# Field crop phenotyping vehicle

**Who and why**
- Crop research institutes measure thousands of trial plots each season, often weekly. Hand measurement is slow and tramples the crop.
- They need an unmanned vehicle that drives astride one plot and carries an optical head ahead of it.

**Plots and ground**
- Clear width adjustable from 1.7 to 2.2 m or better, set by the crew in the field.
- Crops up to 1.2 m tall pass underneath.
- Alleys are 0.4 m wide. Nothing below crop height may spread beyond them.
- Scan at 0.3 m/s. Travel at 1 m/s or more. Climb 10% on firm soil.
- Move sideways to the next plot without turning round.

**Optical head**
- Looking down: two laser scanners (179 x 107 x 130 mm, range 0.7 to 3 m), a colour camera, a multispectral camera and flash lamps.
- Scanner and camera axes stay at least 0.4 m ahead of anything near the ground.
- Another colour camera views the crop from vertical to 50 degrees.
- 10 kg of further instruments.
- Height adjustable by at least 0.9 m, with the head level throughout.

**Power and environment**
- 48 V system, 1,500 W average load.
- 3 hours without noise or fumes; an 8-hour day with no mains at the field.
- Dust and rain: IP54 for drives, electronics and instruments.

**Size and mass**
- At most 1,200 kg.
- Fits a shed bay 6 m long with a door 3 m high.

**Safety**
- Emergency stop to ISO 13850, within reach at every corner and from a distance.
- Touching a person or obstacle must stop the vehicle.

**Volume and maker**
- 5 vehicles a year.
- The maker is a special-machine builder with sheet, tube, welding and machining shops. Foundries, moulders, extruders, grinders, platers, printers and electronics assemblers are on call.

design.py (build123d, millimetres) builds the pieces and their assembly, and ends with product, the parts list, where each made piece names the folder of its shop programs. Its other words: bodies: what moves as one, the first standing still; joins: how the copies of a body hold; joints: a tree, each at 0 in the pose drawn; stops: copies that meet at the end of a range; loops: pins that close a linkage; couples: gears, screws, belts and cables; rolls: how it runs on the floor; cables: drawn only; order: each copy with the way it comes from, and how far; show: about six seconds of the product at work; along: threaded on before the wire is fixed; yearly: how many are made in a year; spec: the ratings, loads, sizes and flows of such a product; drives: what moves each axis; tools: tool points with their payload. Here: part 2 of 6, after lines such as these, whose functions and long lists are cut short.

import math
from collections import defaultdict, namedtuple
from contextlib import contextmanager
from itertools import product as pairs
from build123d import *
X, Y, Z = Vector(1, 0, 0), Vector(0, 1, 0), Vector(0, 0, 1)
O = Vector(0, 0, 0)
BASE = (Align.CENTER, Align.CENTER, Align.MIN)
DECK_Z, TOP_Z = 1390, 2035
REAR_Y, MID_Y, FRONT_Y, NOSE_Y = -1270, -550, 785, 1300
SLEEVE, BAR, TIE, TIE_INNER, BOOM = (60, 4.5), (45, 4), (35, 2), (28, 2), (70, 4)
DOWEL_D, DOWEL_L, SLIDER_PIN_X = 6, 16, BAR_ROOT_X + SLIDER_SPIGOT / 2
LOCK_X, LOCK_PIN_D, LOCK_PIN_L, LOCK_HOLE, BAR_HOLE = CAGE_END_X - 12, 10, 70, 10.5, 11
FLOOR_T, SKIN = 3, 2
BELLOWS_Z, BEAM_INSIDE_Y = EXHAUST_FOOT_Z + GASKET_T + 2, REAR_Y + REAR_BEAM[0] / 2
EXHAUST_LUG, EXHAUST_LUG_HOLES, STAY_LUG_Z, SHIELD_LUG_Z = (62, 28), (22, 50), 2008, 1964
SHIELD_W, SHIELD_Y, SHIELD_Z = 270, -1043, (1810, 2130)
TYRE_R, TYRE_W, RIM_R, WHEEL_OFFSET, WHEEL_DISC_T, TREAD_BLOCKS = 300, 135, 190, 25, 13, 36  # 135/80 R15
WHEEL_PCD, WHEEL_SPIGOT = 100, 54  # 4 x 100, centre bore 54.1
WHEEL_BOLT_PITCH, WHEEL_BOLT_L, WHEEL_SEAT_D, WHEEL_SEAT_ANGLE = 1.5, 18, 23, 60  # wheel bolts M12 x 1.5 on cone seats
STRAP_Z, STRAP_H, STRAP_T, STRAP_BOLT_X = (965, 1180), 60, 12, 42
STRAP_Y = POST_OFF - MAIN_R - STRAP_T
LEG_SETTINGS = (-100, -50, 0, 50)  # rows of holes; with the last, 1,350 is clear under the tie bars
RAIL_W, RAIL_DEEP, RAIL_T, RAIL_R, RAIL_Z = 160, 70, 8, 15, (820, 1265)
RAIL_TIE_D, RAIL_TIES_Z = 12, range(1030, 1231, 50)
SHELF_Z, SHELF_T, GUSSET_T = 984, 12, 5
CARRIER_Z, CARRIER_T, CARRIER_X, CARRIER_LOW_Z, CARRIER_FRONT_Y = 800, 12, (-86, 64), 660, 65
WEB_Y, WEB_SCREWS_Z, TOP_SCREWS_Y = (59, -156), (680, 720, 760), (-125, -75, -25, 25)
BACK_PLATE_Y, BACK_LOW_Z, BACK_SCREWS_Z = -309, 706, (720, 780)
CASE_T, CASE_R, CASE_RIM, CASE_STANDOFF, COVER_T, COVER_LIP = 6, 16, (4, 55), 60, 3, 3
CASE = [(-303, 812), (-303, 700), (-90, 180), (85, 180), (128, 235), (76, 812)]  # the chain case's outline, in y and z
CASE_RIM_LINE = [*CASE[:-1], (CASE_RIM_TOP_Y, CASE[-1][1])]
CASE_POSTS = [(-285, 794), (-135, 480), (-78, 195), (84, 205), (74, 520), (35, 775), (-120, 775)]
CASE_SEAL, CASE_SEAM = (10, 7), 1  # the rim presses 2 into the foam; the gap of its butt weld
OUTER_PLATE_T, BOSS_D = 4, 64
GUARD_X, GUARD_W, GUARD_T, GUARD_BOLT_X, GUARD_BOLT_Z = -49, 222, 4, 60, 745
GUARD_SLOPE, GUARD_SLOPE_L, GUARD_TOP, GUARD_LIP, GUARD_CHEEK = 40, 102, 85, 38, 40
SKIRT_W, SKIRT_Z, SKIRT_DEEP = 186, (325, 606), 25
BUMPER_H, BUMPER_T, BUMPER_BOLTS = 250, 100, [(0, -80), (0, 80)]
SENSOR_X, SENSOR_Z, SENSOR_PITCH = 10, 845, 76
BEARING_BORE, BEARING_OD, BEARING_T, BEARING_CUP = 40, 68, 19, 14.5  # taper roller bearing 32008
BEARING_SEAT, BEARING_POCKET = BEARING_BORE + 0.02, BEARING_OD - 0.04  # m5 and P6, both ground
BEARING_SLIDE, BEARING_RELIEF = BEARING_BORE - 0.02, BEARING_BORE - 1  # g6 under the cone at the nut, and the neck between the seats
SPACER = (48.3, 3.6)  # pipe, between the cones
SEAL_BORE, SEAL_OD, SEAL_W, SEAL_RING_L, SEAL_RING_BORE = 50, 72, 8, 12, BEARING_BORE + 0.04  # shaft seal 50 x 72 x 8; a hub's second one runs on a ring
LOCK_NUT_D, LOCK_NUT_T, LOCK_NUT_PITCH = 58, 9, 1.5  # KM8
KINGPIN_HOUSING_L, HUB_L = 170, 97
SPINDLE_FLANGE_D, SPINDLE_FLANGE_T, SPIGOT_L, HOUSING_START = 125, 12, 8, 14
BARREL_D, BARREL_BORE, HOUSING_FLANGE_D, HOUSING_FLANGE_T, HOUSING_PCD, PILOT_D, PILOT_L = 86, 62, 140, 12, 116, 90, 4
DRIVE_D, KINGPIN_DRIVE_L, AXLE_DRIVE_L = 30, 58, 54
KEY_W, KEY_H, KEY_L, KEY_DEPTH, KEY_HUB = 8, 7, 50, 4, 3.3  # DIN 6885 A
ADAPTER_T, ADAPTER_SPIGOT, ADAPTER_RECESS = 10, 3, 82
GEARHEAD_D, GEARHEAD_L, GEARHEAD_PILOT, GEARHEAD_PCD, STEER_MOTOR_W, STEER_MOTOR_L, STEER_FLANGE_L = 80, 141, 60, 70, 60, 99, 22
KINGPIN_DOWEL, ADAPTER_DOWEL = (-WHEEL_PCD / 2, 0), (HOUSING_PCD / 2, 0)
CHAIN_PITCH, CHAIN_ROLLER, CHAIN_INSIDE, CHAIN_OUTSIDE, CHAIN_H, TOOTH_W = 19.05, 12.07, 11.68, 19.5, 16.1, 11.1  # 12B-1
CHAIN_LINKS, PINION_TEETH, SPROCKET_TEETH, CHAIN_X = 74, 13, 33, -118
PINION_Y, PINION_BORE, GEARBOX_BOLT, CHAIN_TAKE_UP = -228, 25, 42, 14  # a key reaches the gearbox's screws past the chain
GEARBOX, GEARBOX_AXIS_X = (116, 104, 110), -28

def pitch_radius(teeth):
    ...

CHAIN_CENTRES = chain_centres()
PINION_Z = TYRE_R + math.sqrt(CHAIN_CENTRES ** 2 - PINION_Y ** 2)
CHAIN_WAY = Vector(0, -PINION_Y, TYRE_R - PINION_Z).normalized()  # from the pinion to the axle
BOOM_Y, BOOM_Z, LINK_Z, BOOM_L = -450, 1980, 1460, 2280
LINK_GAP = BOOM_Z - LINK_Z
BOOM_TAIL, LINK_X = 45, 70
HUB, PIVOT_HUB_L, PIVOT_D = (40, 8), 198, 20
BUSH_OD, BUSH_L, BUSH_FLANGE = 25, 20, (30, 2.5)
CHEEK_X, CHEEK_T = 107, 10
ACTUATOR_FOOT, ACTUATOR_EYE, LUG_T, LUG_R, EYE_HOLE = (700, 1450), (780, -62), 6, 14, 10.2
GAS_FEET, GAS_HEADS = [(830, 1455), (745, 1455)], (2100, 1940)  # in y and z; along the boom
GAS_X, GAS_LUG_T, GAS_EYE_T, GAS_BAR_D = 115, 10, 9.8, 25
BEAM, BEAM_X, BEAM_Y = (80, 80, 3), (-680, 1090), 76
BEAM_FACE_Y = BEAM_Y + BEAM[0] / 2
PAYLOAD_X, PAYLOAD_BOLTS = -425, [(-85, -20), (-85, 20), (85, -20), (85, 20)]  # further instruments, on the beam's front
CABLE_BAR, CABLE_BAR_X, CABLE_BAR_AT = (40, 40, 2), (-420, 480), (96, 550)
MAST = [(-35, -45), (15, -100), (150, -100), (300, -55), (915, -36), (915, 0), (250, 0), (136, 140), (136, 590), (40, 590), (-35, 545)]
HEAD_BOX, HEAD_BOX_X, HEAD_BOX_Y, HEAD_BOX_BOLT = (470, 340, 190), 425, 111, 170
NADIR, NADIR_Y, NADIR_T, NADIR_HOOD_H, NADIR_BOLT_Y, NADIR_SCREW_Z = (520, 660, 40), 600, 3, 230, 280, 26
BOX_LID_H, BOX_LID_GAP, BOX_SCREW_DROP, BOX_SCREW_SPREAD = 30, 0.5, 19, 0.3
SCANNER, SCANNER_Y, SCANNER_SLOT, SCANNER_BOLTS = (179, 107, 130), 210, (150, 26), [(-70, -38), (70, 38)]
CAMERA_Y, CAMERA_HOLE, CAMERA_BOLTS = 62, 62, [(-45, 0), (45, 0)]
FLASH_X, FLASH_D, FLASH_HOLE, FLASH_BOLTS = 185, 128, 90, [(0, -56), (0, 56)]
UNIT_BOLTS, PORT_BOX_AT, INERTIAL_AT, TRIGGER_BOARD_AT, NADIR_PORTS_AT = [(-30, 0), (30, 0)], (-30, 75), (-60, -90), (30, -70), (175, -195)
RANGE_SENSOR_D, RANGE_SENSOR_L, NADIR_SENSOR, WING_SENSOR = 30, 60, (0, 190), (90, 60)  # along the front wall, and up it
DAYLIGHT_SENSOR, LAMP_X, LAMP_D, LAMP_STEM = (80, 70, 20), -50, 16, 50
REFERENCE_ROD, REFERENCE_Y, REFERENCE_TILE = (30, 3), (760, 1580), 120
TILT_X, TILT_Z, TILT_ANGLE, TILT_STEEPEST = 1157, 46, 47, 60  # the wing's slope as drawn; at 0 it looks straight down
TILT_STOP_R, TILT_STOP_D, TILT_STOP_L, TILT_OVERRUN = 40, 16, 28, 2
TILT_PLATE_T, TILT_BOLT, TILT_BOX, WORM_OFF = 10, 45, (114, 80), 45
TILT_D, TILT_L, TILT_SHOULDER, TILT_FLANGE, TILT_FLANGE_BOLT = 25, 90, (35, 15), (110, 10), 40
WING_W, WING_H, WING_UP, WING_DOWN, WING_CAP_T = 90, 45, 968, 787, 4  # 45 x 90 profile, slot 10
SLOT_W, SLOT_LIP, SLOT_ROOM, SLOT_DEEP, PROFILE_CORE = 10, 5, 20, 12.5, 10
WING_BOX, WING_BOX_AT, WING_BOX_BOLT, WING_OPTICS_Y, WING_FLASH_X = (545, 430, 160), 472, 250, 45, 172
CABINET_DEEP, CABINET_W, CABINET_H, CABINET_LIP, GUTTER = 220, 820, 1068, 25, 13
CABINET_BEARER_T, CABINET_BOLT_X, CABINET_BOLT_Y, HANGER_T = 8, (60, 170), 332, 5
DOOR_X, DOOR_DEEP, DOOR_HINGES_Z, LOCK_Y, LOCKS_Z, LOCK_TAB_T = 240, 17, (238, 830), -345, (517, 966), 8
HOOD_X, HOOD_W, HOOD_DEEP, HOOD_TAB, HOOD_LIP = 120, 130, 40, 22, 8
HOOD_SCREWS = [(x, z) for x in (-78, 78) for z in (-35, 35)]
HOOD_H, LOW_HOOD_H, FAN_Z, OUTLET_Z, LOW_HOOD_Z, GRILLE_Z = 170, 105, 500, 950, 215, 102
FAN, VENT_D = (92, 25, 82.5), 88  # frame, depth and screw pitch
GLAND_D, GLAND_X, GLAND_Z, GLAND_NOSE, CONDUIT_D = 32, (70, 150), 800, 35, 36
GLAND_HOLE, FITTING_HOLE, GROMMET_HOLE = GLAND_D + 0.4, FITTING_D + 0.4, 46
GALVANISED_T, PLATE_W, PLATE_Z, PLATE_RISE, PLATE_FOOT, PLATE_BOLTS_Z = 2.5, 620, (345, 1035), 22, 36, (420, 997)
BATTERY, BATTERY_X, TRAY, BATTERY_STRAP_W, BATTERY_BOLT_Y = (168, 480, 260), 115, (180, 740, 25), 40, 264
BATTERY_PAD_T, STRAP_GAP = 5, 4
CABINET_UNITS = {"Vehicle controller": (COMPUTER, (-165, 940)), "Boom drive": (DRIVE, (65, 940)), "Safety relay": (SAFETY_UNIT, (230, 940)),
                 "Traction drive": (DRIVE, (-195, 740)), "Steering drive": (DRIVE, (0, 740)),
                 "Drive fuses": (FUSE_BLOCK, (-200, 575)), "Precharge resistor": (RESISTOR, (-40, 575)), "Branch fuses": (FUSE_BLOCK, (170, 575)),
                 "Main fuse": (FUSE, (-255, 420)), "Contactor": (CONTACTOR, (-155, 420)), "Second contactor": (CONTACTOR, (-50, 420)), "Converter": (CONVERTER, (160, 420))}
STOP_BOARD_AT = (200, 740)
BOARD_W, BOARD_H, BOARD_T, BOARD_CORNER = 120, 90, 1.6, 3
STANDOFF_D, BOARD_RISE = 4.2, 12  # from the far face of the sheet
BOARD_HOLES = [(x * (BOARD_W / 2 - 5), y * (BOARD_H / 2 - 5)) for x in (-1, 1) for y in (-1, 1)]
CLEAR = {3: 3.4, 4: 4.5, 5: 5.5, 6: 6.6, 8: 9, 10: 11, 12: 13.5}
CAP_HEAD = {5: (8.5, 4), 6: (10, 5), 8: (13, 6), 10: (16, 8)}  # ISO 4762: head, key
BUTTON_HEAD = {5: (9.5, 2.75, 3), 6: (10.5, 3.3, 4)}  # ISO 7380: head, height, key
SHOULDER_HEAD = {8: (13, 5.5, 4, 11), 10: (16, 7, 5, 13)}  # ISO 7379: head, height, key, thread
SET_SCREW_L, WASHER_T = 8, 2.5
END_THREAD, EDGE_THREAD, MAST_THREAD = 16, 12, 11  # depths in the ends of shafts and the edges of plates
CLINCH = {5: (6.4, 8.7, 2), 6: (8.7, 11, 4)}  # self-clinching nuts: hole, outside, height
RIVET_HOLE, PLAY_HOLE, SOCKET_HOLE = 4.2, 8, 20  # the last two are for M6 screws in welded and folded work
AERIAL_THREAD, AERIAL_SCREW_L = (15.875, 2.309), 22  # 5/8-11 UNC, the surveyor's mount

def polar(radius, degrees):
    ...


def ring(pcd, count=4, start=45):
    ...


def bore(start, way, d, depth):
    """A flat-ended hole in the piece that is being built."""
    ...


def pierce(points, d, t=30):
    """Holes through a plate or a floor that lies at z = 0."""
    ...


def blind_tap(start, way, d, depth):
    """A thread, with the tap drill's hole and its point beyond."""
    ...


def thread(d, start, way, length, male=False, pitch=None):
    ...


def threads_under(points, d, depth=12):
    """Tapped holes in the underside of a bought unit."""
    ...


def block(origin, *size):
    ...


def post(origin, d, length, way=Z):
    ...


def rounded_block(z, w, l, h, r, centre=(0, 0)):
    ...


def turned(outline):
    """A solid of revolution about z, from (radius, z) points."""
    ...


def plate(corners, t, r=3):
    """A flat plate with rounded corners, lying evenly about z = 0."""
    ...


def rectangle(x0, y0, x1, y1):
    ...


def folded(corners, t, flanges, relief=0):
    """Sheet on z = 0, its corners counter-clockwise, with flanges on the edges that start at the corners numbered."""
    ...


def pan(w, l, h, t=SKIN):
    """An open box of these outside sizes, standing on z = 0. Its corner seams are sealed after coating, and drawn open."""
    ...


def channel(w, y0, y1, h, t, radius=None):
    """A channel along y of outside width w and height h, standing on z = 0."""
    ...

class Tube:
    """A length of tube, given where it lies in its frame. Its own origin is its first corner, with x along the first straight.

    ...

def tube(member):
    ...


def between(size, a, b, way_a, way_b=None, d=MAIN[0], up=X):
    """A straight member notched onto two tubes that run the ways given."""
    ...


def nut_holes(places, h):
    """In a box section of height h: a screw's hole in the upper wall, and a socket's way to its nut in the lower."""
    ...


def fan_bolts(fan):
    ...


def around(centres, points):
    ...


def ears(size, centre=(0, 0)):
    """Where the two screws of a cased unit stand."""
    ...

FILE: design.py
def make_heat_shield():
    """Bright sheet between the exhaust and the tank, open at both ends so that air rises behind it."""
    with BuildPart() as shield:
        add(channel(SHIELD_W, 0, SHIELD_Z[1] - SHIELD_Z[0], SHIELD_Y - BEAM_INSIDE_Y - 8, SKIN))
        for along in EXHAUST_LUG_HOLES:
            bore((-SHIELD_W / 2, SHIELD_LUG_Z - SHIELD_Z[0], SHIELD_Y - BEAM_INSIDE_Y - along), X, PLAY_HOLE, SHIELD_W)
    return shield.part


# ---------------------------------------------------------------- wheel leg: bracket and steering
# Plates that stand in the y-z plane have their origin on the kingpin, at the height of the shelf or of the carrier's top.


def make_leg_rail():
    """The rows of holes in its back set the clearance; those in its flanges take cable ties."""
    with BuildPart() as rail:
        add(channel(RAIL_W, 0, RAIL_Z[1] - RAIL_Z[0], RAIL_DEEP, RAIL_T, RAIL_R))
        pierce([(x, z + step - RAIL_Z[0]) for x in (-STRAP_BOLT_X, STRAP_BOLT_X) for z in STRAP_Z for step in LEG_SETTINGS], CLEAR[12])
        for z in RAIL_TIES_Z:
            bore((-RAIL_W / 2, z - RAIL_Z[0], RAIL_DEEP - 18), X, RAIL_TIE_D, RAIL_W)
    return rail.part


def make_leg_shelf():
    half, tongue, mouth, back = RAIL_W / 2, RAIL_W / 2 - RAIL_T - 0.3, STRAP_Y - RAIL_DEEP - 1, STRAP_Y - RAIL_T
    side = [(half - 30, -half + 5), (half, -half + 35), (half, mouth), (tongue, mouth), (tongue, back - RAIL_R), (tongue - RAIL_R, back)]
    with BuildPart() as shelf:
        add(plate(side + [(-x, y) for x, y in reversed(side)], SHELF_T, 0))
        pierce([(0, 0)], PILOT_D + 0.3)
        pierce(ring(HOUSING_PCD), CLEAR[10])
        pierce([ADAPTER_DOWEL], DOWEL_D)
    return shelf.part


def make_leg_gusset():
    front, low = STRAP_Y - RAIL_T - RAIL_R - 4, RAIL_Z[0] + 15 - SHELF_Z
    return plate([(-45, SHELF_T - 5), (-45, -30), (55, low), (front, low), (front, SHELF_T - 5)], GUSSET_T, 5)


def spindle_levels(housing_l, drive_l):
    """The lower bearing's shoulder, the thread's start and end, and the tip."""
    thread_end = HOUSING_START + housing_l + LOCK_NUT_T + 1
    return HOUSING_START + SEAL_W + 2, HOUSING_START + housing_l - 3, thread_end, thread_end + drive_l


def seat_levels(housing_l, ring_l):
    """Where the lower cone's press seat ends, and where the upper cone's sliding seat starts."""
    return HOUSING_START + SEAL_W + BEARING_T + 3, HOUSING_START + housing_l - ring_l - BEARING_T - 4


def spindle_outline(housing_l, drive_l, ring_l):
    (shoulder, thread_start, thread_end, tip), (pressed, sliding) = spindle_levels(housing_l, drive_l), seat_levels(housing_l, ring_l)
    spigot, flange, land, seat, neck, slide, crest, drive = (
        d / 2 for d in (WHEEL_SPIGOT, SPINDLE_FLANGE_D, SEAL_BORE, BEARING_SEAT, BEARING_RELIEF, BEARING_SLIDE, BEARING_BORE, DRIVE_D))
    return [(0, -SPIGOT_L), (spigot - 1, -SPIGOT_L), (spigot, 1 - SPIGOT_L), (spigot, 0), (flange - 1, 0), (flange, 1),
            (flange, SPINDLE_FLANGE_T - 1), (flange - 1, SPINDLE_FLANGE_T), (land, SPINDLE_FLANGE_T), (land, shoulder - 2), (land - 0.7, shoulder),
            (seat, shoulder), (seat, pressed), (neck, pressed + 2), (neck, sliding - 2), (slide, sliding), (slide, thread_start - 1),
            (crest, thread_start), (crest, thread_end - 1), (crest - 1, thread_end), (drive, thread_end), (drive, tip - 1), (drive - 1, tip), (0, tip)]


def key_level(housing_l, drive_l):
    return spindle_levels(housing_l, drive_l)[3] - 2 - KEY_L / 2


def keyway(z, d, side=1):
    """A closed keyway on the +x or -x side of a shaft that runs along z."""
    with BuildSketch(Plane.YZ.offset(side * (d / 2 - KEY_DEPTH))) as slot:
        with Locations((0, z)):
            SlotOverall(KEY_L, KEY_W, rotation=90)
    extrude(slot.sketch, amount=side * KEY_H, mode=Mode.SUBTRACT)


def spindle(housing_l, drive_l, ring_l, keys):
    with BuildPart() as shaft:
        add(turned(spindle_outline(housing_l, drive_l, ring_l)))
        for side in keys:
            keyway(key_level(housing_l, drive_l), DRIVE_D, side)
        pierce(ring(WHEEL_PCD), 12)
    return shaft.part


def housing_outline(length, ring_l):
    """Outside from the lower seal's end to the pilot, then inside back again. With a seal ring, the pilot's end has a seal too."""
    barrel, flange, pilot, seat, bore_r, seal = BARREL_D / 2, HOUSING_FLANGE_D / 2, PILOT_D / 2, BEARING_POCKET / 2, BARREL_BORE / 2, SEAL_OD / 2
    under, end, low, high = length - HOUSING_FLANGE_T, length + PILOT_L, SEAL_W + 2 + BEARING_T, length - ring_l - 1 - BEARING_T
    mouth = length - ring_l + 1 if ring_l else end
    return [(barrel - 1, 0), (barrel, 1), (barrel, under), (flange - 1, under), (flange, under + 1), (flange, length - 1), (flange - 1, length),
            (pilot, length), (pilot, end - 1), (pilot - 1, end), *([(seal + 0.5, end), (seal, end - 1.5), (seal, mouth)] if ring_l else []),
            (seat + 1, mouth), (seat, mouth - 1), (seat, high), (bore_r, high), (bore_r, low), (seat, low), (seat, SEAL_W + 1.5), (seat + 1, SEAL_W + 0.5),
            (seal, SEAL_W + 0.5), (seal, 1.5), (seal + 0.5, 0)]


def bearing_housing(length, ring_l):
    with BuildPart() as housing:
        add(turned(housing_outline(length, ring_l)))
        for x, y in ring(HOUSING_PCD):
            bore((x, y, length), -Z, 10, HOUSING_FLANGE_T)
    return housing.part


# The housing's length, the keyed end's, the seal ring's, and the sides that have a key. The steering gearhead closes the kingpin's upper end.
KINGPIN, AXLE = (KINGPIN_HOUSING_L, KINGPIN_DRIVE_L, 0, (1,)), (HUB_L, AXLE_DRIVE_L, SEAL_RING_L, (1, -1))
SEAL_RING_OUTLINE = [(SEAL_BORE / 2 - 0.7, SEAL_RING_L), (SEAL_BORE / 2, SEAL_RING_L - 2), (SEAL_BORE / 2, 0),
                     (SEAL_RING_BORE / 2, 0), (SEAL_RING_BORE / 2, SEAL_RING_L - 0.5), (SEAL_RING_BORE / 2 + 0.5, SEAL_RING_L)]
GEARHEAD_DOWELS = [polar(GEARHEAD_PCD / 2, angle) for angle in (-45, 45)]  # they take the steering torque


def make_kingpin():
    with BuildPart() as kingpin:
        add(spindle(*KINGPIN))
        pierce([KINGPIN_DOWEL], DOWEL_D)
    return kingpin.part


def make_kingpin_housing():
    return bearing_housing(KINGPIN_HOUSING_L, 0)


def make_axle():
    return spindle(*AXLE)


def make_hub_housing():
    return bearing_housing(HUB_L, SEAL_RING_L)


def spacer_length(housing_l, ring_l):
    return housing_l - ring_l - SEAL_W - 2 * BEARING_T - 3


def spacer(length):
    """It stands between the cones. Its length is ground to suit, so that the tightened nut leaves the bearings just free of play."""
    d, wall = SPACER
    return turned(rectangle(d / 2 - wall, 0, d / 2, length))


def make_kingpin_spacer():
    return spacer(spacer_length(KINGPIN_HOUSING_L, 0))


def make_hub_spacer():
    return spacer(spacer_length(HUB_L, SEAL_RING_L))


def make_seal_ring():
    """Clamped between the inboard cone and the nut; the hub's second seal runs on it."""
    return turned(SEAL_RING_OUTLINE)


ADAPTER_OUTLINE = [(PILOT_D / 2 - 1, -ADAPTER_SPIGOT), (PILOT_D / 2, 1 - ADAPTER_SPIGOT), (PILOT_D / 2, 0), (HOUSING_FLANGE_D / 2 - 1, 0), (HOUSING_FLANGE_D / 2, 1),
                   (HOUSING_FLANGE_D / 2, ADAPTER_T - 1), (HOUSING_FLANGE_D / 2 - 1, ADAPTER_T), (GEARHEAD_PILOT / 2 + 0.5, ADAPTER_T), (GEARHEAD_PILOT / 2, ADAPTER_T - 0.5),
                   (GEARHEAD_PILOT / 2, 0), (ADAPTER_RECESS / 2, 0), (ADAPTER_RECESS / 2, -ADAPTER_SPIGOT)]


def make_gearhead_adapter():
    with BuildPart() as adapter:
        add(turned(ADAPTER_OUTLINE))
        pierce(ring(HOUSING_PCD), CLEAR[10])
        pierce(ring(GEARHEAD_PCD, start=0), CLEAR[6])
        pierce([*GEARHEAD_DOWELS, ADAPTER_DOWEL], DOWEL_D)
    return adapter.part


# ---------------------------------------------------------------- wheel leg: carrier, chain case and guard

CASE_X = CARRIER_X[0] - CASE_T  # the chain case's inner face
GEARBOX_BOLTS = [(PINION_Y + y, PINION_Z + z) for y in (-GEARBOX_BOLT, GEARBOX_BOLT) for z in (-GEARBOX_BOLT, GEARBOX_BOLT)]
OUTER_SCREWS = [*pairs(WEB_Y, WEB_SCREWS_Z), *pairs([BACK_PLATE_Y], BACK_SCREWS_Z), *pairs(TOP_SCREWS_Y, [CARRIER_Z - CARRIER_T / 2])]
GUARD_SCREWS = [(GUARD_X + x, GUARD_BOLT_Z) for x in (-GUARD_BOLT_X, GUARD_BOLT_X)]
SENSOR_SCREWS = [(SENSOR_X + x, SENSOR_Z) for x in (-SENSOR_PITCH / 2, SENSOR_PITCH / 2)]


def about_axle(points):
    return [(y, z - TYRE_R) for y, z in points]


def case_outline(corners, grow=0):
    """The outline of the chain case or of its rim about the axle, grown or shrunk."""
    with BuildSketch() as outline:
        Polygon(*about_axle(corners), align=None)
        fillet(outline.vertices(), CASE_R)
        if grow:
            offset(amount=grow)
    return outline.sketch


def make_chain_case():
    """Carries the hub and the gearbox; the gearbox slides in its slots to take up the chain, and covers them."""
    slide = math.degrees(math.atan2(CHAIN_WAY.Z, CHAIN_WAY.Y))
    with BuildPart() as case:
        extrude(case_outline(CASE), amount=CASE_T / 2, both=True)
        pierce([(0, 0)], PILOT_D + 0.3)
        pierce(ring(HOUSING_PCD), CLEAR[10])
        pierce(about_axle(CASE_POSTS), 6)
        with BuildSketch():
            with Locations(*about_axle(GEARBOX_BOLTS)):
                SlotCenterToCenter(CHAIN_TAKE_UP, CLEAR[10], rotation=slide)
            with Locations(*about_axle([(PINION_Y, PINION_Z)])):
                SlotCenterToCenter(CHAIN_TAKE_UP, PINION_BORE + 9, rotation=slide)
        extrude(amount=CASE_T, both=True, mode=Mode.SUBTRACT)
    return case.part


def make_case_rim():
    """Flat bar, bent round the chain case and welded tight to it all round; its ends are butt welded on top."""
    wall, h = CASE_RIM
    with BuildPart() as rim:
        extrude(case_outline(CASE_RIM_LINE), amount=h / 2, both=True)
        extrude(case_outline(CASE_RIM_LINE, -wall), amount=h, both=True, mode=Mode.SUBTRACT)
        with Locations((0, CASE[0][1] - TYRE_R)):
            Box(CASE_SEAM, 4 * wall, h, mode=Mode.SUBTRACT)
    return rim.part


def make_chain_cover():
    with BuildPart() as cover:
        extrude(case_outline(CASE_RIM_LINE, COVER_LIP), amount=COVER_T / 2, both=True)
        pierce(about_axle(CASE_POSTS), CLEAR[6])
    return cover.part


def make_carrier_top():
    with BuildPart() as top:
        add(plate(rectangle(CARRIER_X[0], WEB_Y[1] - CARRIER_T / 2, CARRIER_X[1], CARRIER_FRONT_Y), CARRIER_T))
        pierce([(0, 0)], WHEEL_SPIGOT + 0.3)
        pierce(ring(WHEEL_PCD), CLEAR[12])
        pierce([KINGPIN_DOWEL], DOWEL_D)
        for y in TOP_SCREWS_Y:
            blind_tap((CARRIER_X[1], y, 0), -X, 6, EDGE_THREAD)
    return top.part


def make_carrier_web():
    with BuildPart() as web:
        add(plate(rectangle(CARRIER_X[0], CARRIER_LOW_Z - CARRIER_Z, CARRIER_X[1], -CARRIER_T), CARRIER_T))
        with BuildSketch():
            with Locations((sum(CARRIER_X) / 2 - 8, (CARRIER_LOW_Z - CARRIER_Z - CARRIER_T) / 2)):
                RectangleRounded(84, 78, 20)
        extrude(amount=CARRIER_T, both=True, mode=Mode.SUBTRACT)
        for z in WEB_SCREWS_Z:
            blind_tap((CARRIER_X[1], z - CARRIER_Z, 0), -X, 6, EDGE_THREAD)
    return web.part


def make_carrier_back():
    left, right, low, top = CASE_X - 36, CARRIER_X[1], BACK_LOW_Z - CARRIER_Z, SENSOR_Z + 25 - CARRIER_Z
    with BuildPart() as back:
        add(plate([(left, low), (right, low), (right, top), (SENSOR_X - 52, top), (SENSOR_X - 90, -8), (left, -8)], CARRIER_T, 5))
        pierce([(x, z - CARRIER_Z) for x, z in GUARD_SCREWS], 6)
        pierce([(x, z - CARRIER_Z) for x, z in SENSOR_SCREWS], CLEAR[6])
        for z in BACK_SCREWS_Z:
            blind_tap((right, z - CARRIER_Z, 0), -X, 6, EDGE_THREAD)
    return back.part


def make_carrier_side():
    """Closes the carrier outboard, after the gearbox has gone in."""
    rear, low = BACK_PLATE_Y - CARRIER_T / 2 - 4, CARRIER_LOW_Z - CARRIER_Z
    with BuildPart() as side:
        add(plate([(rear, low + 35), (rear + 40, low), (CARRIER_FRONT_Y + 4, low), (CARRIER_FRONT_Y + 4, 4), (rear, 4)], OUTER_PLATE_T, 6))
        pierce([(y, z - CARRIER_Z) for y, z in OUTER_SCREWS], PLAY_HOLE)
        pierce([(PINION_Y, PINION_Z - CARRIER_Z)], BOSS_D + CHAIN_TAKE_UP + 2)
    return side.part


def make_guard_hood():
    """Its origin is the middle of the slope's upper edge; z points at the wheel."""
    half, swing = GUARD_W / 2 - 2 * GUARD_T, math.radians(GUARD_SLOPE)
    flanges = {0: [(GUARD_SLOPE, GUARD_LIP)], 1: [(90, GUARD_CHEEK)], 2: [(-GUARD_SLOPE, GUARD_TOP)], 3: [(90, GUARD_CHEEK)]}
    up, inward = Vector(0, math.cos(swing), -math.sin(swing)), Vector(0, math.sin(swing), math.cos(swing))
    with BuildPart() as hood:
        add(folded(rectangle(-half, -GUARD_SLOPE_L, half, 0), GUARD_T, flanges))
        for x in (-GUARD_BOLT_X, GUARD_BOLT_X):
            bore(X * x + up * GUARD_TOP / 2 - inward * 8, inward, CLEAR[6], 20)
    return hood.part


def make_guard_skirt():
    """It backs the bumper."""
    with BuildPart() as skirt:
        add(channel(SKIRT_W, 0, SKIRT_Z[1] - SKIRT_Z[0], SKIRT_DEEP, SKIN))
        pierce(around([(0, BUMPER_H / 2)], BUMPER_BOLTS), CLEAR[6])
    return skirt.part


# ---------------------------------------------------------------- boom
# The links are given level, about their rear pins.

BUSH_SEAT = BUSH_L + 2
BOOM_TUBE = Tube(BOOM, Y * -BOOM_TAIL, Y * (BOOM_L + BOOM_TAIL),
                 holes=[((-45, y, 0), X, d, 90) for y, d in [(0, HUB[0]), (BOOM_L, HUB[0]), *[(y, GAS_BAR_D) for y in GAS_HEADS]]])
LINK_TUBE = between(TIE, O, Y * BOOM_L, X, d=HUB[0])
PIVOT_HUB = Tube(HUB, X * -PIVOT_HUB_L / 2, X * PIVOT_HUB_L / 2, up=Y, reams=[(way * -PIVOT_HUB_L / 2, way, BUSH_OD, BUSH_SEAT) for way in (X, -X)])
CHEEKS_W = 2 * CHEEK_X + CHEEK_T
PIN_D, PIN_L = PIVOT_D - 0.05, CHEEKS_W - 0.5  # short, so that its washers clamp the cheeks and it turns in the bushes only


def make_boom_tube():
    return tube(BOOM_TUBE)


def make_link_tube():
    return tube(LINK_TUBE)


def make_pivot_hub():
    return tube(PIVOT_HUB)


def make_pivot_pin():
    with BuildPart() as pin:
        Cylinder(PIN_D / 2, PIN_L)
        chamfer(pin.edges().filter_by(GeomType.CIRCLE), 1)
        for way in (Z, -Z):
            blind_tap(way * -PIN_L / 2, way, 10, END_THREAD)
    return pin.part


def make_gas_spring_bar():
    with BuildPart() as bar:
        Cylinder(GAS_BAR_D / 2, 2 * GAS_X)
        for way in (Z, -Z):
            blind_tap(way * -GAS_X, way, 8, END_THREAD)
    return bar.part


def make_boom_cheek():
    """Stands between the two cross tubes at the housing's front; its origin is on the lower one."""
    high, pins = TOP_Z - DECK_Z, [(BOOM_Y - MID_Y, z - DECK_Z) for z in (LINK_Z, BOOM_Z)]
    front = BOOM_Y - MID_Y + 38
    with BuildPart() as cheek:
        add(plate([(4, -45), (50, -45), (front, 30), (front, high - 15), (50, high + 45), (4, high + 45)], CHEEK_T, 4))
        pierce([(0, 0), (0, high)], SLEEVE[0])
        pierce([(front / 2 + 2, z) for z in (190, 325, 460)], 76)
        pierce(pins, PIVOT_D)
    return cheek.part


def make_actuator_foot():
    """Its origin is on the front cross tube."""
    y, z = ACTUATOR_FOOT[0] - FRONT_Y, ACTUATOR_FOOT[1] - DECK_Z
    with BuildPart() as foot:
        with BuildSketch():
            Polygon((y - 9, z - LUG_R + 3), (-28, -24), (12, 40), (y + 6, z + LUG_R - 1.5), align=None)
            with Locations((y, z)):
                Circle(LUG_R)
        extrude(amount=LUG_T / 2, both=True)
        pierce([(0, 0)], SLEEVE[0])
        pierce([(y, z)], EYE_HOLE)
    return foot.part


def make_actuator_lug():
    """Hangs under the boom; its origin is its eye."""
    top = -ACTUATOR_EYE[1] - BOOM[0] / 2
    with BuildPart() as piece:
        with BuildSketch():
            Polygon((-LUG_R + 2, -6), (LUG_R - 2, -6), (LUG_R + 4, top - 9), (60, top - 6), (60, top), (-80, top), (-80, top - 6), align=None)
            Circle(LUG_R)
        extrude(amount=LUG_T / 2, both=True)
        pierce([(0, 0)], EYE_HOLE)
    return piece.part


def make_gas_spring_foot():
    """Its origin is on the front cross tube."""
    eyes = [(y - FRONT_Y, z - DECK_Z) for y, z in GAS_FEET]
    (front, z), (rear, _) = eyes
    with BuildPart() as foot:
        add(plate([(-40, 6), (40, 6), (front + 22, z + 18), (rear - 22, z + 18)], GAS_LUG_T, 6))
        pierce([(0, 0)], SLEEVE[0])
        pierce(eyes, 8)
    return foot.part


# ---------------------------------------------------------------- head

BEAM_Z = -BEAM[1] / 2
HEAD_BOX_BOLTS_X = [side * HEAD_BOX_X + x for side in (-1, 1) for x in (-HEAD_BOX_BOLT, HEAD_BOX_BOLT)]
HEAD_BEAM = Tube(BEAM, (BEAM_X[0], BEAM_Y, BEAM_Z), (BEAM_X[1], BEAM_Y, BEAM_Z), up=Z, holes=nut_holes([(x, BEAM_Y, BEAM_Z) for x in HEAD_BOX_BOLTS_X], BEAM[1])
                 + [((PAYLOAD_X + x, BEAM_FACE_Y + 5, BEAM_Z + z), -Y, CLEAR[8], BEAM[0] + 10) for x, z in PAYLOAD_BOLTS])
LAMP_AT = Vector(LAMP_X, CABLE_BAR_AT[0], CABLE_BAR_AT[1] + CABLE_BAR[1] / 2)
HEAD_CABLE_BAR = Tube(CABLE_BAR, *[(x, *CABLE_BAR_AT) for x in CABLE_BAR_X], up=Z, holes=[(LAMP_AT, -Z, LAMP_D + 0.5, CABLE_BAR[1] + 5)])
REFERENCE_X, REFERENCE_Z = -(CHEEKS_W + REFERENCE_ROD[0]) / 2, -REFERENCE_ROD[0] / 2 - 6
REFERENCE_ARM = Tube(REFERENCE_ROD, *[(REFERENCE_X, y, REFERENCE_Z) for y in REFERENCE_Y])
TILE_AT = Vector(REFERENCE_X, REFERENCE_Y[1] - REFERENCE_TILE / 2, REFERENCE_Z + (SKIN + REFERENCE_ROD[0]) / 2)
TILT_BOLTS = [(x, z) for x in (-TILT_BOLT, TILT_BOLT) for z in (-TILT_BOLT, TILT_BOLT)]
TILT_NECK = TILT_FLANGE[1] + TILT_SHOULDER[1]
TILT_TIP = TILT_NECK + TILT_L - 0.3
TILT_KEY_Z, TILT_STOP_HOLE = TILT_NECK + TILT_L / 2, TILT_STOP_D - 0.03
TILT_OUTLINE = [(0, 0), (TILT_FLANGE[0] / 2 - 1, 0), (TILT_FLANGE[0] / 2, 1), (TILT_FLANGE[0] / 2, TILT_FLANGE[1] - 1), (TILT_FLANGE[0] / 2 - 1, TILT_FLANGE[1]),
                (TILT_SHOULDER[0] / 2, TILT_FLANGE[1]), (TILT_SHOULDER[0] / 2, TILT_NECK), (TILT_D / 2, TILT_NECK), (TILT_D / 2, TILT_TIP - 1), (TILT_D / 2 - 1, TILT_TIP), (0, TILT_TIP)]
NADIR_BOLTS = [(x, y) for x in (-CHEEK_X, CHEEK_X) for y in (-NADIR_BOLT_Y, NADIR_BOLT_Y)]
NADIR_SCANNERS, NADIR_CAMERAS = [(0, -SCANNER_Y), (0, SCANNER_Y)], [(0, -CAMERA_Y), (0, CAMERA_Y)]
NADIR_FLASHES, WING_FLASHES = [(-FLASH_X, 0), (FLASH_X, 0)], [(x, WING_OPTICS_Y) for x in (-WING_FLASH_X, WING_FLASH_X)]
WING_SLOTS_Y = (WING_H / 2, WING_W - WING_H / 2)
WING_BOX_BOLTS = [(x, y - WING_BOX[1] / 2) for x in (-WING_BOX_BOLT, WING_BOX_BOLT) for y in WING_SLOTS_Y]
HEAD_BOX_ENTRY, NADIR_ENTRY, WING_ENTRY, GLAND_ABOVE = 70, (160, 150), (-150, 70), 90  # where the cables come in
WING_GLAND = (WING_ENTRY[0] + GLAND_ABOVE, WING_ENTRY[1])
NADIR_PORTS, NADIR_FACE_Y = Pos(NADIR_PORTS_AT) * Rot(0, 0, 90), NADIR[1] / 2 + BOX_LID_GAP + SKIN
HEAD_BOX_GLANDS = {1: [(-1, GLAND_ABOVE), (-1, -GLAND_ABOVE), (1, 0), (1, GLAND_ABOVE)], -1: [(1, GLAND_ABOVE), (1, -GLAND_ABOVE)]}  # by hand: the end wall, and y


def lid_screws(size):
    """Where a lid's screws pass the two end walls of its box: (side, y)."""
    return [(side, y * BOX_SCREW_SPREAD * size[1]) for side in (-1, 1) for y in (-1, 1)]


def box(size):
    """An open box with holes for the clinch nuts of its lid."""
    with BuildPart() as piece:
        add(pan(*size))
        for side, y in lid_screws(size):
            bore((side * size[0] / 2, y, size[2] + 2 * SKIN - BOX_SCREW_DROP), -X * side, CLINCH[5][0], 5)
    return piece.part


def box_lid(size, h=BOX_LID_H, drop=BOX_SCREW_DROP):
    w, l = (v + 2 * (SKIN + BOX_LID_GAP) for v in size[:2])
    with BuildPart() as piece:
        add(pan(w, l, h))
        for side, y in lid_screws(size):
            bore((side * w / 2, y, drop), -X * side, CLEAR[5] + 1, 5)
    return piece.part


def make_head_beam():
    return tube(HEAD_BEAM)


def make_cable_bar():
    return tube(HEAD_CABLE_BAR)


def make_reference_arm():
    return tube(REFERENCE_ARM)


def make_reference_tile():
    """It holds the daylight sensor ahead of the vehicle's shadow. That sensor's reading is the cameras' reference."""
    with BuildPart() as tile:
        add(plate(rectangle(-REFERENCE_TILE / 2, -REFERENCE_TILE / 2, REFERENCE_TILE / 2, REFERENCE_TILE / 2), SKIN, 20))
        pierce(UNIT_BOLTS, CLEAR[6])
    return tile.part


def make_mast_plate():
    """The parallelogram's front link; its arm carries the instruments."""
    with BuildPart() as mast:
        add(plate(MAST, CHEEK_T, 10))
        with BuildSketch():
            with Locations((BEAM_Y, BEAM_Z)):
                RectangleRounded(BEAM[0] + 0.4, BEAM[1] + 0.4, 4)
            with Locations(CABLE_BAR_AT):
                RectangleRounded(CABLE_BAR[0] + 0.4, CABLE_BAR[1] + 0.4, 2.5)
            with Locations((50, LINK_GAP / 2 + 20)):
                SlotOverall(330, 90, rotation=90)
        extrude(amount=CHEEK_T, both=True, mode=Mode.SUBTRACT)
        pierce([(0, 0), (0, LINK_GAP)], PIVOT_D)
        for y in (-NADIR_BOLT_Y, NADIR_BOLT_Y):
            blind_tap((NADIR_Y + y, 0, 0), -Y, 5, MAST_THREAD)
    return mast.part


def make_tilt_plate():
    """Its origin is on the tilt axis; the ends of its curved slot stop the wing."""
    low = -BEAM[1] - TILT_Z + 8
    with BuildPart() as piece:
        add(plate([(-230, low), (-40, low), (65, -65), (65, 65), (-100, 65), (-230, -TILT_Z - 8)], TILT_PLATE_T, 10))
        pierce([(0, 0)], WORM_SLEEVE_D + 3)
        pierce(TILT_BOLTS, CLEAR[8])
        with BuildSketch():
            with BuildLine():
                swing = CenterArc((0, 0), TILT_STOP_R, 90 - TILT_STEEPEST - TILT_OVERRUN, TILT_STEEPEST + 2 * TILT_OVERRUN)
            SlotArc(swing, TILT_STOP_D + 2)
        extrude(amount=TILT_PLATE_T, both=True, mode=Mode.SUBTRACT)
    return piece.part


def make_tilt_shaft():
    with BuildPart() as shaft:
        add(turned(TILT_OUTLINE))
        keyway(TILT_KEY_Z, TILT_D)
        blind_tap((0, 0, TILT_TIP), -Z, 10, END_THREAD)
        pierce([(-TILT_FLANGE_BOLT, 0), (TILT_FLANGE_BOLT, 0)], CLEAR[8])
        pierce([(0, TILT_STOP_R)], TILT_STOP_HOLE)
    return shaft.part

def profile_section():
    """The wing's extrusion, about its middle: six T-slots, two cores and five chambers."""
    with BuildSketch() as section:
        RectangleRounded(WING_W, WING_H, 3)
        Rectangle(SLOT_ROOM, WING_H - 5, mode=Mode.SUBTRACT)
        with GridLocations(WING_W - SLOT_DEEP, WING_H - SLOT_DEEP, 2, 2):
            Rectangle(8, 8, mode=Mode.SUBTRACT)
        for y in (-WING_H / 2, WING_H / 2):
            with Locations((y, 0)):
                Circle(PROFILE_CORE / 2, mode=Mode.SUBTRACT)
            for turn in (0, 180, -90 if y > 0 else 90):
                with Locations(Pos(y, 0) * Rot(0, 0, turn) * Pos(0, WING_H / 2)):
                    half = [(SLOT_W / 2, 1), (SLOT_W / 2, -SLOT_LIP), (SLOT_ROOM / 2, -SLOT_LIP), (SLOT_ROOM / 2, -SLOT_LIP - 3.5), (SLOT_W / 2 + 1, -SLOT_DEEP)]
                    Polygon(*reversed(half), *[(-a, b) for a, b in half], align=None, mode=Mode.SUBTRACT)
    return section.sketch


def make_wing_profile():
    """Runs along x; its origin is level with the tilt axis."""
    with BuildPart() as profile:
        extrude(Plane.YZ.offset(-WING_UP) * profile_section(), amount=WING_UP + WING_DOWN, dir=X)
    return profile.part


def make_wing_box():
    with BuildPart() as piece:
        add(box(WING_BOX))
        pierce([(0, WING_OPTICS_Y)], CAMERA_HOLE)
        pierce(WING_FLASHES, FLASH_HOLE)
        pierce(around([(0, WING_OPTICS_Y)], CAMERA_BOLTS) + around(WING_FLASHES, FLASH_BOLTS), CLEAR[6])
        pierce(WING_BOX_BOLTS, CLEAR[8])
        bore((-WING_BOX[0] / 2, *WING_ENTRY), X, GROMMET_HOLE, 5)
        bore((-WING_BOX[0] / 2, *WING_GLAND), X, GLAND_HOLE, 5)
        bore((WING_SENSOR[0], WING_BOX[1] / 2, WING_SENSOR[1]), -Y, RANGE_SENSOR_D + 0.4, 5)
    return piece.part


def make_wing_lid():
    return box_lid(WING_BOX)


def make_nadir_pan():
    with BuildPart() as piece:
        add(pan(*NADIR, NADIR_T))
        with BuildSketch():
            with Locations(*NADIR_SCANNERS):
                RectangleRounded(*SCANNER_SLOT, 6)
        extrude(amount=NADIR_T, mode=Mode.SUBTRACT)
        pierce(NADIR_CAMERAS, CAMERA_HOLE)
        pierce(NADIR_FLASHES, FLASH_HOLE)
        pierce(around(NADIR_SCANNERS, SCANNER_BOLTS) + around(NADIR_CAMERAS, CAMERA_BOLTS) + around(NADIR_FLASHES, FLASH_BOLTS), CLEAR[6])
        pierce(on_plane(NADIR_PORTS, UNIT_BOLTS), CLEAR[6])
        pierce(NADIR_BOLTS, CLEAR[5] + 1)
        for side, y in lid_screws(NADIR):
            bore((side * NADIR[0] / 2, y, NADIR_SCREW_Z), -X * side, CLINCH[5][0], 5)
    return piece.part


def make_nadir_hood():
    """Drawn upside down, as it is folded."""
    with BuildPart() as piece:
        add(box_lid(NADIR, NADIR_HOOD_H - 10, NADIR_HOOD_H - NADIR_SCREW_Z))
        for x in (-NADIR_ENTRY[0], NADIR_ENTRY[0]):
            bore((x, NADIR[1] / 2 + 5, NADIR_HOOD_H - NADIR_ENTRY[1]), -Y, GLAND_HOLE, 10)
        bore((NADIR_SENSOR[0], -NADIR[1] / 2 - 5, NADIR_HOOD_H - NADIR_SENSOR[1]), Y, RANGE_SENSOR_D + 0.4, 10)
    return piece.part


def head_box(hand):
    """The conduit comes in at its inner end."""
    with BuildPart() as piece:
        add(box(HEAD_BOX))
        for x in (-HEAD_BOX_BOLT, HEAD_BOX_BOLT):
            bore((x, -HEAD_BOX[1] / 2, HEAD_BOX_Y - BEAM_Y), Y, CLEAR[6], 5)
        bore((-hand * HEAD_BOX[0] / 2, 0, HEAD_BOX_ENTRY), X * hand, GROMMET_HOLE, 5)
        for end, y in HEAD_BOX_GLANDS[hand]:
            bore((end * HEAD_BOX[0] / 2, y, HEAD_BOX_ENTRY), -X * end, GLAND_HOLE, 5)
        pierce(around([PORT_BOX_AT], UNIT_BOLTS), CLEAR[6])
    return piece.part


def make_trigger_box():
    with BuildPart() as piece:
        add(head_box(1))
        pierce(around([TRIGGER_BOARD_AT], BOARD_HOLES), STANDOFF_D)
    return piece.part


def make_network_box():
    with BuildPart() as piece:
        add(head_box(-1))
        pierce(around([INERTIAL_AT], UNIT_BOLTS), CLEAR[6])
    return piece.part


def make_head_box_lid():
    return box_lid(HEAD_BOX)


# ---------------------------------------------------------------- cabinets

END_Y = CABINET_W / 2
LIP = [(90, CABINET_LIP - 4 * SKIN), (-90, GUTTER - SKIN)]  # its edge is turned out, and presses into the door's seal
VENT_COVERS = [("Vent hood", -1, FAN_Z), ("Vent hood", 1, OUTLET_Z), ("Low vent hood", -1, LOW_HOOD_Z), ("Grille", -1, GRILLE_Z)]  # the end that it is on, and its height
PLATE_BOLTS = [(y, z) for z in PLATE_BOLTS_Z for y in (-CABINET_BOLT_Y, CABINET_BOLT_Y)]
CABINET_BOLTS = [(x, y) for x in CABINET_BOLT_X for y in (-CABINET_BOLT_Y, CABINET_BOLT_Y)]
UNIT_SCREWS = [hole for size, centre in CABINET_UNITS.values() for hole in ears(size, centre)]


def make_cabinet_shell():
    """Back, ends and the lips that the door shuts on; x runs along the back, y up and z outboard."""
    half, wall = END_Y - 2 * SKIN, [(90, CABINET_DEEP - 4 * SKIN), *LIP]

    def end_hole(end, x, z, d):
        bore((end * END_Y, z, x), -X * end, d, SKIN)

    with BuildPart() as shell:
        add(folded(rectangle(-half, SKIN, half, CABINET_H - SKIN), SKIN, {1: wall, 3: wall}))
        with Locations(*[(0, z, CABINET_DEEP) for z in (0, CABINET_H)]):  # clears the door's flanges
            Box(CABINET_W - 2 * (CABINET_LIP - 2 * SKIN), 12, 2 * GUTTER + SKIN, mode=Mode.SUBTRACT)
        pierce(PLATE_BOLTS, PLAY_HOLE)
        for _, end, z in VENT_COVERS:
            end_hole(end, HOOD_X, z, VENT_D if z in (FAN_Z, OUTLET_Z) else VENT_D - 16)
            for x, up in HOOD_SCREWS:
                end_hole(end, HOOD_X + x, z + up, CLINCH[5][0])
        for x, z in fan_bolts(FAN):
            end_hole(-1, HOOD_X + x, FAN_Z + z, CLEAR[5])
        for end in (-1, 1):
            for x, d in zip(GLAND_X, (FITTING_HOLE, GLAND_HOLE)):
                end_hole(end, x, GLAND_Z, d)
    return shell.part


def cabinet_cap():
    """Roof or floor, with a lip between those of the shell."""
    lip, front = END_Y - CABINET_LIP - 1, CABINET_DEEP - 2 * SKIN
    side = [(front, lip - SKIN), (front - 3, lip - SKIN), (front - 3, lip + 0.5), (CABINET_DEEP, lip + 0.5), (CABINET_DEEP, END_Y - 2), (CABINET_DEEP - 2, END_Y), (2, END_Y), (0, END_Y - 2)]
    return folded([(x, -y) for x, y in reversed(side)] + side, SKIN, {len(side) - 1: LIP})


def make_cabinet_roof():
    return cabinet_cap()


def make_cabinet_floor():
    with BuildPart() as floor:
        add(cabinet_cap())
        pierce(CABINET_BOLTS + [(BATTERY_X, -BATTERY_BOLT_Y), (BATTERY_X, BATTERY_BOLT_Y)], PLAY_HOLE)
    return floor.part


def make_cabinet_door():
    with BuildPart() as door:
        add(pan(CABINET_W, CABINET_H, DOOR_DEEP))
        pierce([(-LOCK_Y, z - CABINET_H / 2) for z in LOCKS_Z], CLEAR[8])
    return door.part


def make_lock_tab():
    """Welded behind the shell's lip; its origin is the door screw's thread."""
    with BuildPart() as tab:
        add(plate(rectangle(-END_Y - LOCK_Y + 8, -20, 15, 20), LOCK_TAB_T, 4))
        pierce([(0, 0)], 6)
    return tab.part


def vent_hood(h):
    """Open below, but for a lip that carries the filter mat; its origin is the middle of its face, and z points at the wall."""
    half, side = HOOD_W / 2 - 2 * SKIN, [(90, HOOD_DEEP - 4 * SKIN), (-90, HOOD_TAB - SKIN)]
    flanges = {0: [(90, HOOD_LIP)], 1: side, 2: [(90, HOOD_DEEP - 2 * SKIN - 0.5)], 3: side}
    with BuildPart() as hood:
        add(folded(rectangle(-half, 2 * SKIN - h / 2, half, h / 2 - 2 * SKIN), SKIN, flanges))
        for x, y in HOOD_SCREWS:
            bore((x, y, HOOD_DEEP), -Z, CLEAR[5] + 1, 5)
    return hood.part


def make_vent_hood():
    return vent_hood(HOOD_H)


def make_low_vent_hood():
    return vent_hood(LOW_HOOD_H)


def make_mounting_plate():
    """Its origin is level with the cabinet's floor; its feet reach down to the cabinet's back."""
    t = GALVANISED_T
    foot = [(-90, PLATE_RISE - 4 * t), (90, PLATE_FOOT - t)]
    with BuildPart() as piece:
        add(folded(rectangle(2 * t - PLATE_W / 2, PLATE_Z[0], PLATE_W / 2 - 2 * t, PLATE_Z[1]), t, {1: foot, 3: foot}))
        pierce(UNIT_SCREWS, CLINCH[5][0])
        pierce(around([STOP_BOARD_AT], BOARD_HOLES), STANDOFF_D)
        pierce(PLATE_BOLTS, CLINCH[6][0], 2 * PLATE_RISE)
    return piece.part


def make_battery_tray():
    with BuildPart() as tray:
        add(channel(TRAY[0], -TRAY[1] / 2, TRAY[1] / 2, TRAY[2], GALVANISED_T))
        pierce([(x - BATTERY_X, y) for x, y in CABINET_BOLTS], CLINCH[6][0])
        pierce([(0, -BATTERY_BOLT_Y), (0, BATTERY_BOLT_Y)], PLAY_HOLE)
    return tray.part


def make_battery_strap():
    """Drawn upside down, as it is folded."""
    t, half = GALVANISED_T, BATTERY[1] / 2 + 1 - GALVANISED_T
    leg = [(90, BATTERY[2] + STRAP_GAP - 3 * t), (-90, 30)]
    with BuildPart() as strap:
        add(folded(rectangle(-BATTERY_STRAP_W / 2, -half, BATTERY_STRAP_W / 2, half), t, {0: leg, 2: leg}))
        for y in (-BATTERY_BOLT_Y, BATTERY_BOLT_Y):
            bore((0, y, BATTERY[2]), Z, CLINCH[6][0], 15)
    return strap.part


def bare_board():
    with BuildPart() as board:
        rounded_block(0, BOARD_W, BOARD_H, BOARD_T, BOARD_CORNER)
        pierce(BOARD_HOLES, 3.2)
    return board.part


def make_stop_board():
    """Two force-guided relays, one on each channel of the safety relay, feed the contactors, the brakes, the drives' enable and the engine's run input."""
    return bare_board()


def make_trigger_board():
    """One pulse from the acquisition computer fires the cameras and the flash lamps together."""
    return bare_board()


# ---------------------------------------------------------------- bought: fasteners
# A screw bears on z = 0 and points down.


def shank(d, length):
    return [(0, -length), (d / 2 - 0.6, -length), (d / 2, 0.6 - length), (d / 2, 0)]


def hexagon(z, across_flats, h, mode=Mode.ADD):
    with BuildSketch(Plane.XY.offset(z)) as outline:
        RegularPolygon(across_flats / 2, 6, major_radius=False)
    extrude(outline.sketch, amount=h, mode=mode)


def ring_section(bore_d, outside_d, z0, z1):
    return rectangle(bore_d / 2, z0, outside_d / 2, z1)


def make_cap_screw(d, length):
    head, key = CAP_HEAD[d]
    with BuildPart() as screw:
        add(turned([*shank(d, length), (head / 2, 0), (head / 2, 0.9 * d), (head / 2 - 0.1 * d, d), (0, d)]))
        hexagon(d / 2, key, d, Mode.SUBTRACT)
    return screw.part


def make_button_screw(d, length):
    head, h, key = BUTTON_HEAD[d]
    with BuildPart() as screw:
        add(turned([*shank(d, length), (head / 2, 0), (head / 2, 0.15 * h), (0.42 * head, 0.6 * h), (0.26 * head, h), (0, h)]))
        hexagon(0.4 * h, key, h, Mode.SUBTRACT)
    return screw.part


def make_hex_bolt(length, d=12, across_flats=18, h=7.5):
    with BuildPart() as bolt:
        add(turned([*shank(d, length), (0, 0)]))
        hexagon(0, across_flats, h)
    return bolt.part


def cone_depth(d):
    """Along a wheel bolt's cone, from diameter d to the shank."""
    return (d - 12) / 2 / math.tan(math.radians(WHEEL_SEAT_ANGLE / 2))


def make_wheel_bolt():
    """Its cone starts at z = 0."""
    d = WHEEL_SEAT_D - 0.5
    with BuildPart() as bolt:
        add(turned([*shank(12, WHEEL_BOLT_L), (d / 2, cone_depth(d)), (d / 2, cone_depth(d) + 2), (0, cone_depth(d) + 2)]))
        hexagon(cone_depth(d) + 2, 17, 12)
    return bolt.part


def make_aerial_screw():
    return make_hex_bolt(AERIAL_SCREW_L, AERIAL_THREAD[0], 23.8, 10)


def make_pan_screw():
    return turned([*shank(3, 6), (2.8, 0), (2.8, 1.1), (1.6, 2.4), (0, 2.4)])


def make_set_screw():
    with BuildPart() as screw:
        add(turned([*shank(6, SET_SCREW_L), (0, 0)]))
        hexagon(-3, 3, 3, Mode.SUBTRACT)
    return screw.part


def make_shoulder_screw(d, length):
    head, h, key, stud_l = SHOULDER_HEAD[d]
    with BuildPart() as screw:
        add(turned([*shank(d - 2, stud_l), (d / 2, 0), (d / 2, length), (head / 2, length), (head / 2, length + h - 1), (head / 2 - 1, length + h), (0, length + h)]))
        hexagon(length + h / 2, key, h, Mode.SUBTRACT)
    return screw.part


def make_lock_nut(d, across_flats, h, collar):
    with BuildPart() as nut:
        hexagon(0, across_flats, h)
        post((0, 0, h), across_flats - 1, collar)
        pierce([(0, 0)], d)
    return nut.part


def make_end_washer():
    return turned(ring_section(10.5, 30, 0, WASHER_T))


def make_clinch_nut(d):
    hole, outside, h = CLINCH[d]
    return turned([(d / 2, -0.9), (hole / 2, -0.9), (hole / 2, 0), (outside / 2, 0), (outside / 2, h), (d / 2, h)])


def make_blind_rivet():
    grip = 2 * SKIN
    return turned([(0, -grip - 4), (2.1, -grip - 4), (2.9, -grip - 1.6), (2.5, -grip), (2, -grip), (2, 0), (4.2, 0), (4.2, 0.6), (2.7, 1.4), (1.2, 1.7), (1.2, 0.5), (0, 0.5)])


def make_spring_pin(d, length):
    """As fitted: it is 0.5 larger when free."""
    with BuildPart() as pin:
        add(turned(ring_section(0.6 * d, d, -length / 2, length / 2)))
        with Locations((0, d / 2)):
            Box(1, d, length, mode=Mode.SUBTRACT)
    return pin.part


def make_lock_pin():
    """Its button frees two balls at the tip, 12 across, which are left out."""
    return turned([*shank(LOCK_PIN_D, LOCK_PIN_L), (7, 0), (7, 2.5), (10, 2.5), (11, 3.5), (11, 16.5), (10, 17.5), (4, 17.5), (4, 21.5), (0, 21.5)])


def make_tilt_stop_pin():
    with BuildPart() as pin:
        post(O, TILT_STOP_D, TILT_STOP_L)
        chamfer(pin.edges().filter_by(GeomType.CIRCLE), TILT_STOP_D / 10)
    return pin.part


def make_slot_nut():
    """Its shoulders lie on z = 0, under the lips of a slot that runs along x."""
    with BuildPart() as nut:
        block((0, 0, -5), 22, 15, 5)
        block((0, 0, 0), 22, SLOT_W - 0.3, 1.8)
        pierce([(0, 0)], 8)
    return nut.part


def make_board_standoff():
    return turned(ring_section(3, STANDOFF_D, 0, BOARD_RISE))


def make_cover_standoff():
    with BuildPart() as standoff:
        add(turned([*shank(6, 8), (0, 0)]))
        hexagon(0, 10, CASE_STANDOFF)
        bore((0, 0, CASE_STANDOFF), -Z, 6, 12)
    return standoff.part


def make_parallel_key():
    with BuildPart() as key:
        with BuildSketch():
            SlotOverall(KEY_L, KEY_W)
        extrude(amount=KEY_H)
        chamfer(key.faces().sort_by(Axis.Z)[0].edges() + key.faces().sort_by(Axis.Z)[-1].edges(), 0.3)
    return key.part


def keyed_bore(d, z0, z1, keys=(1,)):
    """A hub's bore, with a keyway toward +x, or one to each side."""
    bore((0, 0, z0), Z, d, z1 - z0)
    with Locations(*[(side * (d / 2 + KEY_HUB) / 2, 0, z0) for side in keys]):
        Box(d / 2 + KEY_HUB, KEY_W, z1 - z0, align=BASE, mode=Mode.SUBTRACT)


# ---------------------------------------------------------------- bought: bearings and drive parts

ROLLER_D, ROLLER_COUNT, RACE_ANGLE, ROLLER_LEAN, RACE_APEX, ROLLER_REACH = 6.6, 22, 13.856, 12.358, -114.304, 126.157  # the bearing's catalogue sizes
GEARHEAD_THREADS = threads_under(ring(GEARHEAD_PCD, start=0), 6, 14)
STEER_OUTPUT_D, STEER_OUTPUT_Z = 46, (-8, 54)
GEARBOX_THREADS = [thread(10, (-GEARBOX[0] / 2, y, z), X, 15) for y in (-GEARBOX_BOLT, GEARBOX_BOLT) for z in (-GEARBOX_BOLT, GEARBOX_BOLT)]
SPROCKET_HUB_X = WHEEL_OFFSET - spindle_levels(HUB_L, AXLE_DRIVE_L)[2]  # a sprocket's hub ends on the axle's shoulder
SPROCKET_HUB_L, SPROCKET_SCREW_Z = 52, 38
AXLE_KEY_X = WHEEL_OFFSET - key_level(HUB_L, AXLE_DRIVE_L)
CHAIN_LEAN = math.degrees(math.asin((pitch_radius(SPROCKET_TEETH) - pitch_radius(PINION_TEETH)) / CHAIN_CENTRES))
CHAIN_RUN = CHAIN_CENTRES * math.cos(math.radians(CHAIN_LEAN)) / CHAIN_PITCH  # in pitches
PINION_PHASE = 90 + CHAIN_LEAN  # from the line of centres to a roller
SPROCKET_PHASE = PINION_PHASE + CHAIN_RUN % 1 * 360 / SPROCKET_TEETH


def make_bearing_cup():
    slope = math.tan(math.radians(RACE_ANGLE))
    with BuildPart() as cup:
        Cylinder(BEARING_OD / 2, BEARING_CUP, align=BASE)
        fillet(cup.edges().filter_by(GeomType.CIRCLE).sort_by(Axis.Z)[0], 1)
        Cone(0.04 - RACE_APEX * slope, 0.04 + (BEARING_CUP - RACE_APEX) * slope, BEARING_CUP, align=BASE, mode=Mode.SUBTRACT)
    return cup.part


def make_bearing_cone():
    """The inner ring with its rollers and their cage."""
    taper = math.radians(RACE_ANGLE - ROLLER_LEAN)
    slope, long, rib = math.tan(math.radians(ROLLER_LEAN) - taper), 0.68 * BEARING_T, 0.12 * ROLLER_D
    low, high = 0.13 * BEARING_T, 0.81 * BEARING_T
    r_low, r_high = ((z - RACE_APEX) * slope + 0.05 for z in (low, high))
    cage, flare = (BEARING_BORE + BEARING_OD) / 4 + 0.2 * ROLLER_D, 0.41 * BEARING_T * math.tan(math.radians(ROLLER_LEAN))
    with BuildPart() as cone:
        with Locations((0, 0, (low + high) / 2)):
            Cone(cage - flare, cage + flare, 0.82 * BEARING_T)
            Cone(cage - flare - rib, cage + flare - rib, 0.82 * BEARING_T, mode=Mode.SUBTRACT)
        with Locations(*[Rot(0, 0, 360 * k / ROLLER_COUNT) * Pos(0, 0, RACE_APEX) * Rot(0, ROLLER_LEAN, 0) * Pos(0, 0, ROLLER_REACH) for k in range(ROLLER_COUNT)]):
            Cone((ROLLER_REACH - long / 2) * math.tan(taper), (ROLLER_REACH + long / 2) * math.tan(taper), long)
        with BuildSketch(Plane.XZ):
            Polygon((BEARING_BORE / 2, 0), (r_low + rib, 0), (r_low + rib, low), (r_low, low), (r_high, high),
                    (r_high + 0.35 * ROLLER_D, high), (r_high + 0.35 * ROLLER_D, BEARING_T), (BEARING_BORE / 2, BEARING_T), align=None)
        revolve(axis=Axis.Z)
        fillet(cone.edges().filter_by(GeomType.CIRCLE).group_by(Axis.Z)[-1].sort_by(SortBy.RADIUS)[0], 1)
    return cone.part


def make_shaft_seal():
    lip, rim = SEAL_BORE / 2 - 0.3, SEAL_OD / 2 + 0.12  # both as moulded, tight on shaft and bore
    return turned([(lip + 0.8, 0), (rim, 0), (rim, SEAL_W), (rim - 2, SEAL_W), (rim - 2, 2), (lip + 3, 2), (lip + 3, SEAL_W - 1), (lip + 1, SEAL_W - 1), (lip, SEAL_W - 2.5)])


def make_bearing_nut():
    with BuildPart() as nut:
        inner, outer = BEARING_BORE / 2, LOCK_NUT_D / 2
        add(turned([(inner, 0), (outer - 4, 0), (outer, 2), (outer, LOCK_NUT_T), (inner, LOCK_NUT_T)]))
        with PolarLocations(outer, 4):
            Box(5, 6, 3 * LOCK_NUT_T, mode=Mode.SUBTRACT)
    return nut.part
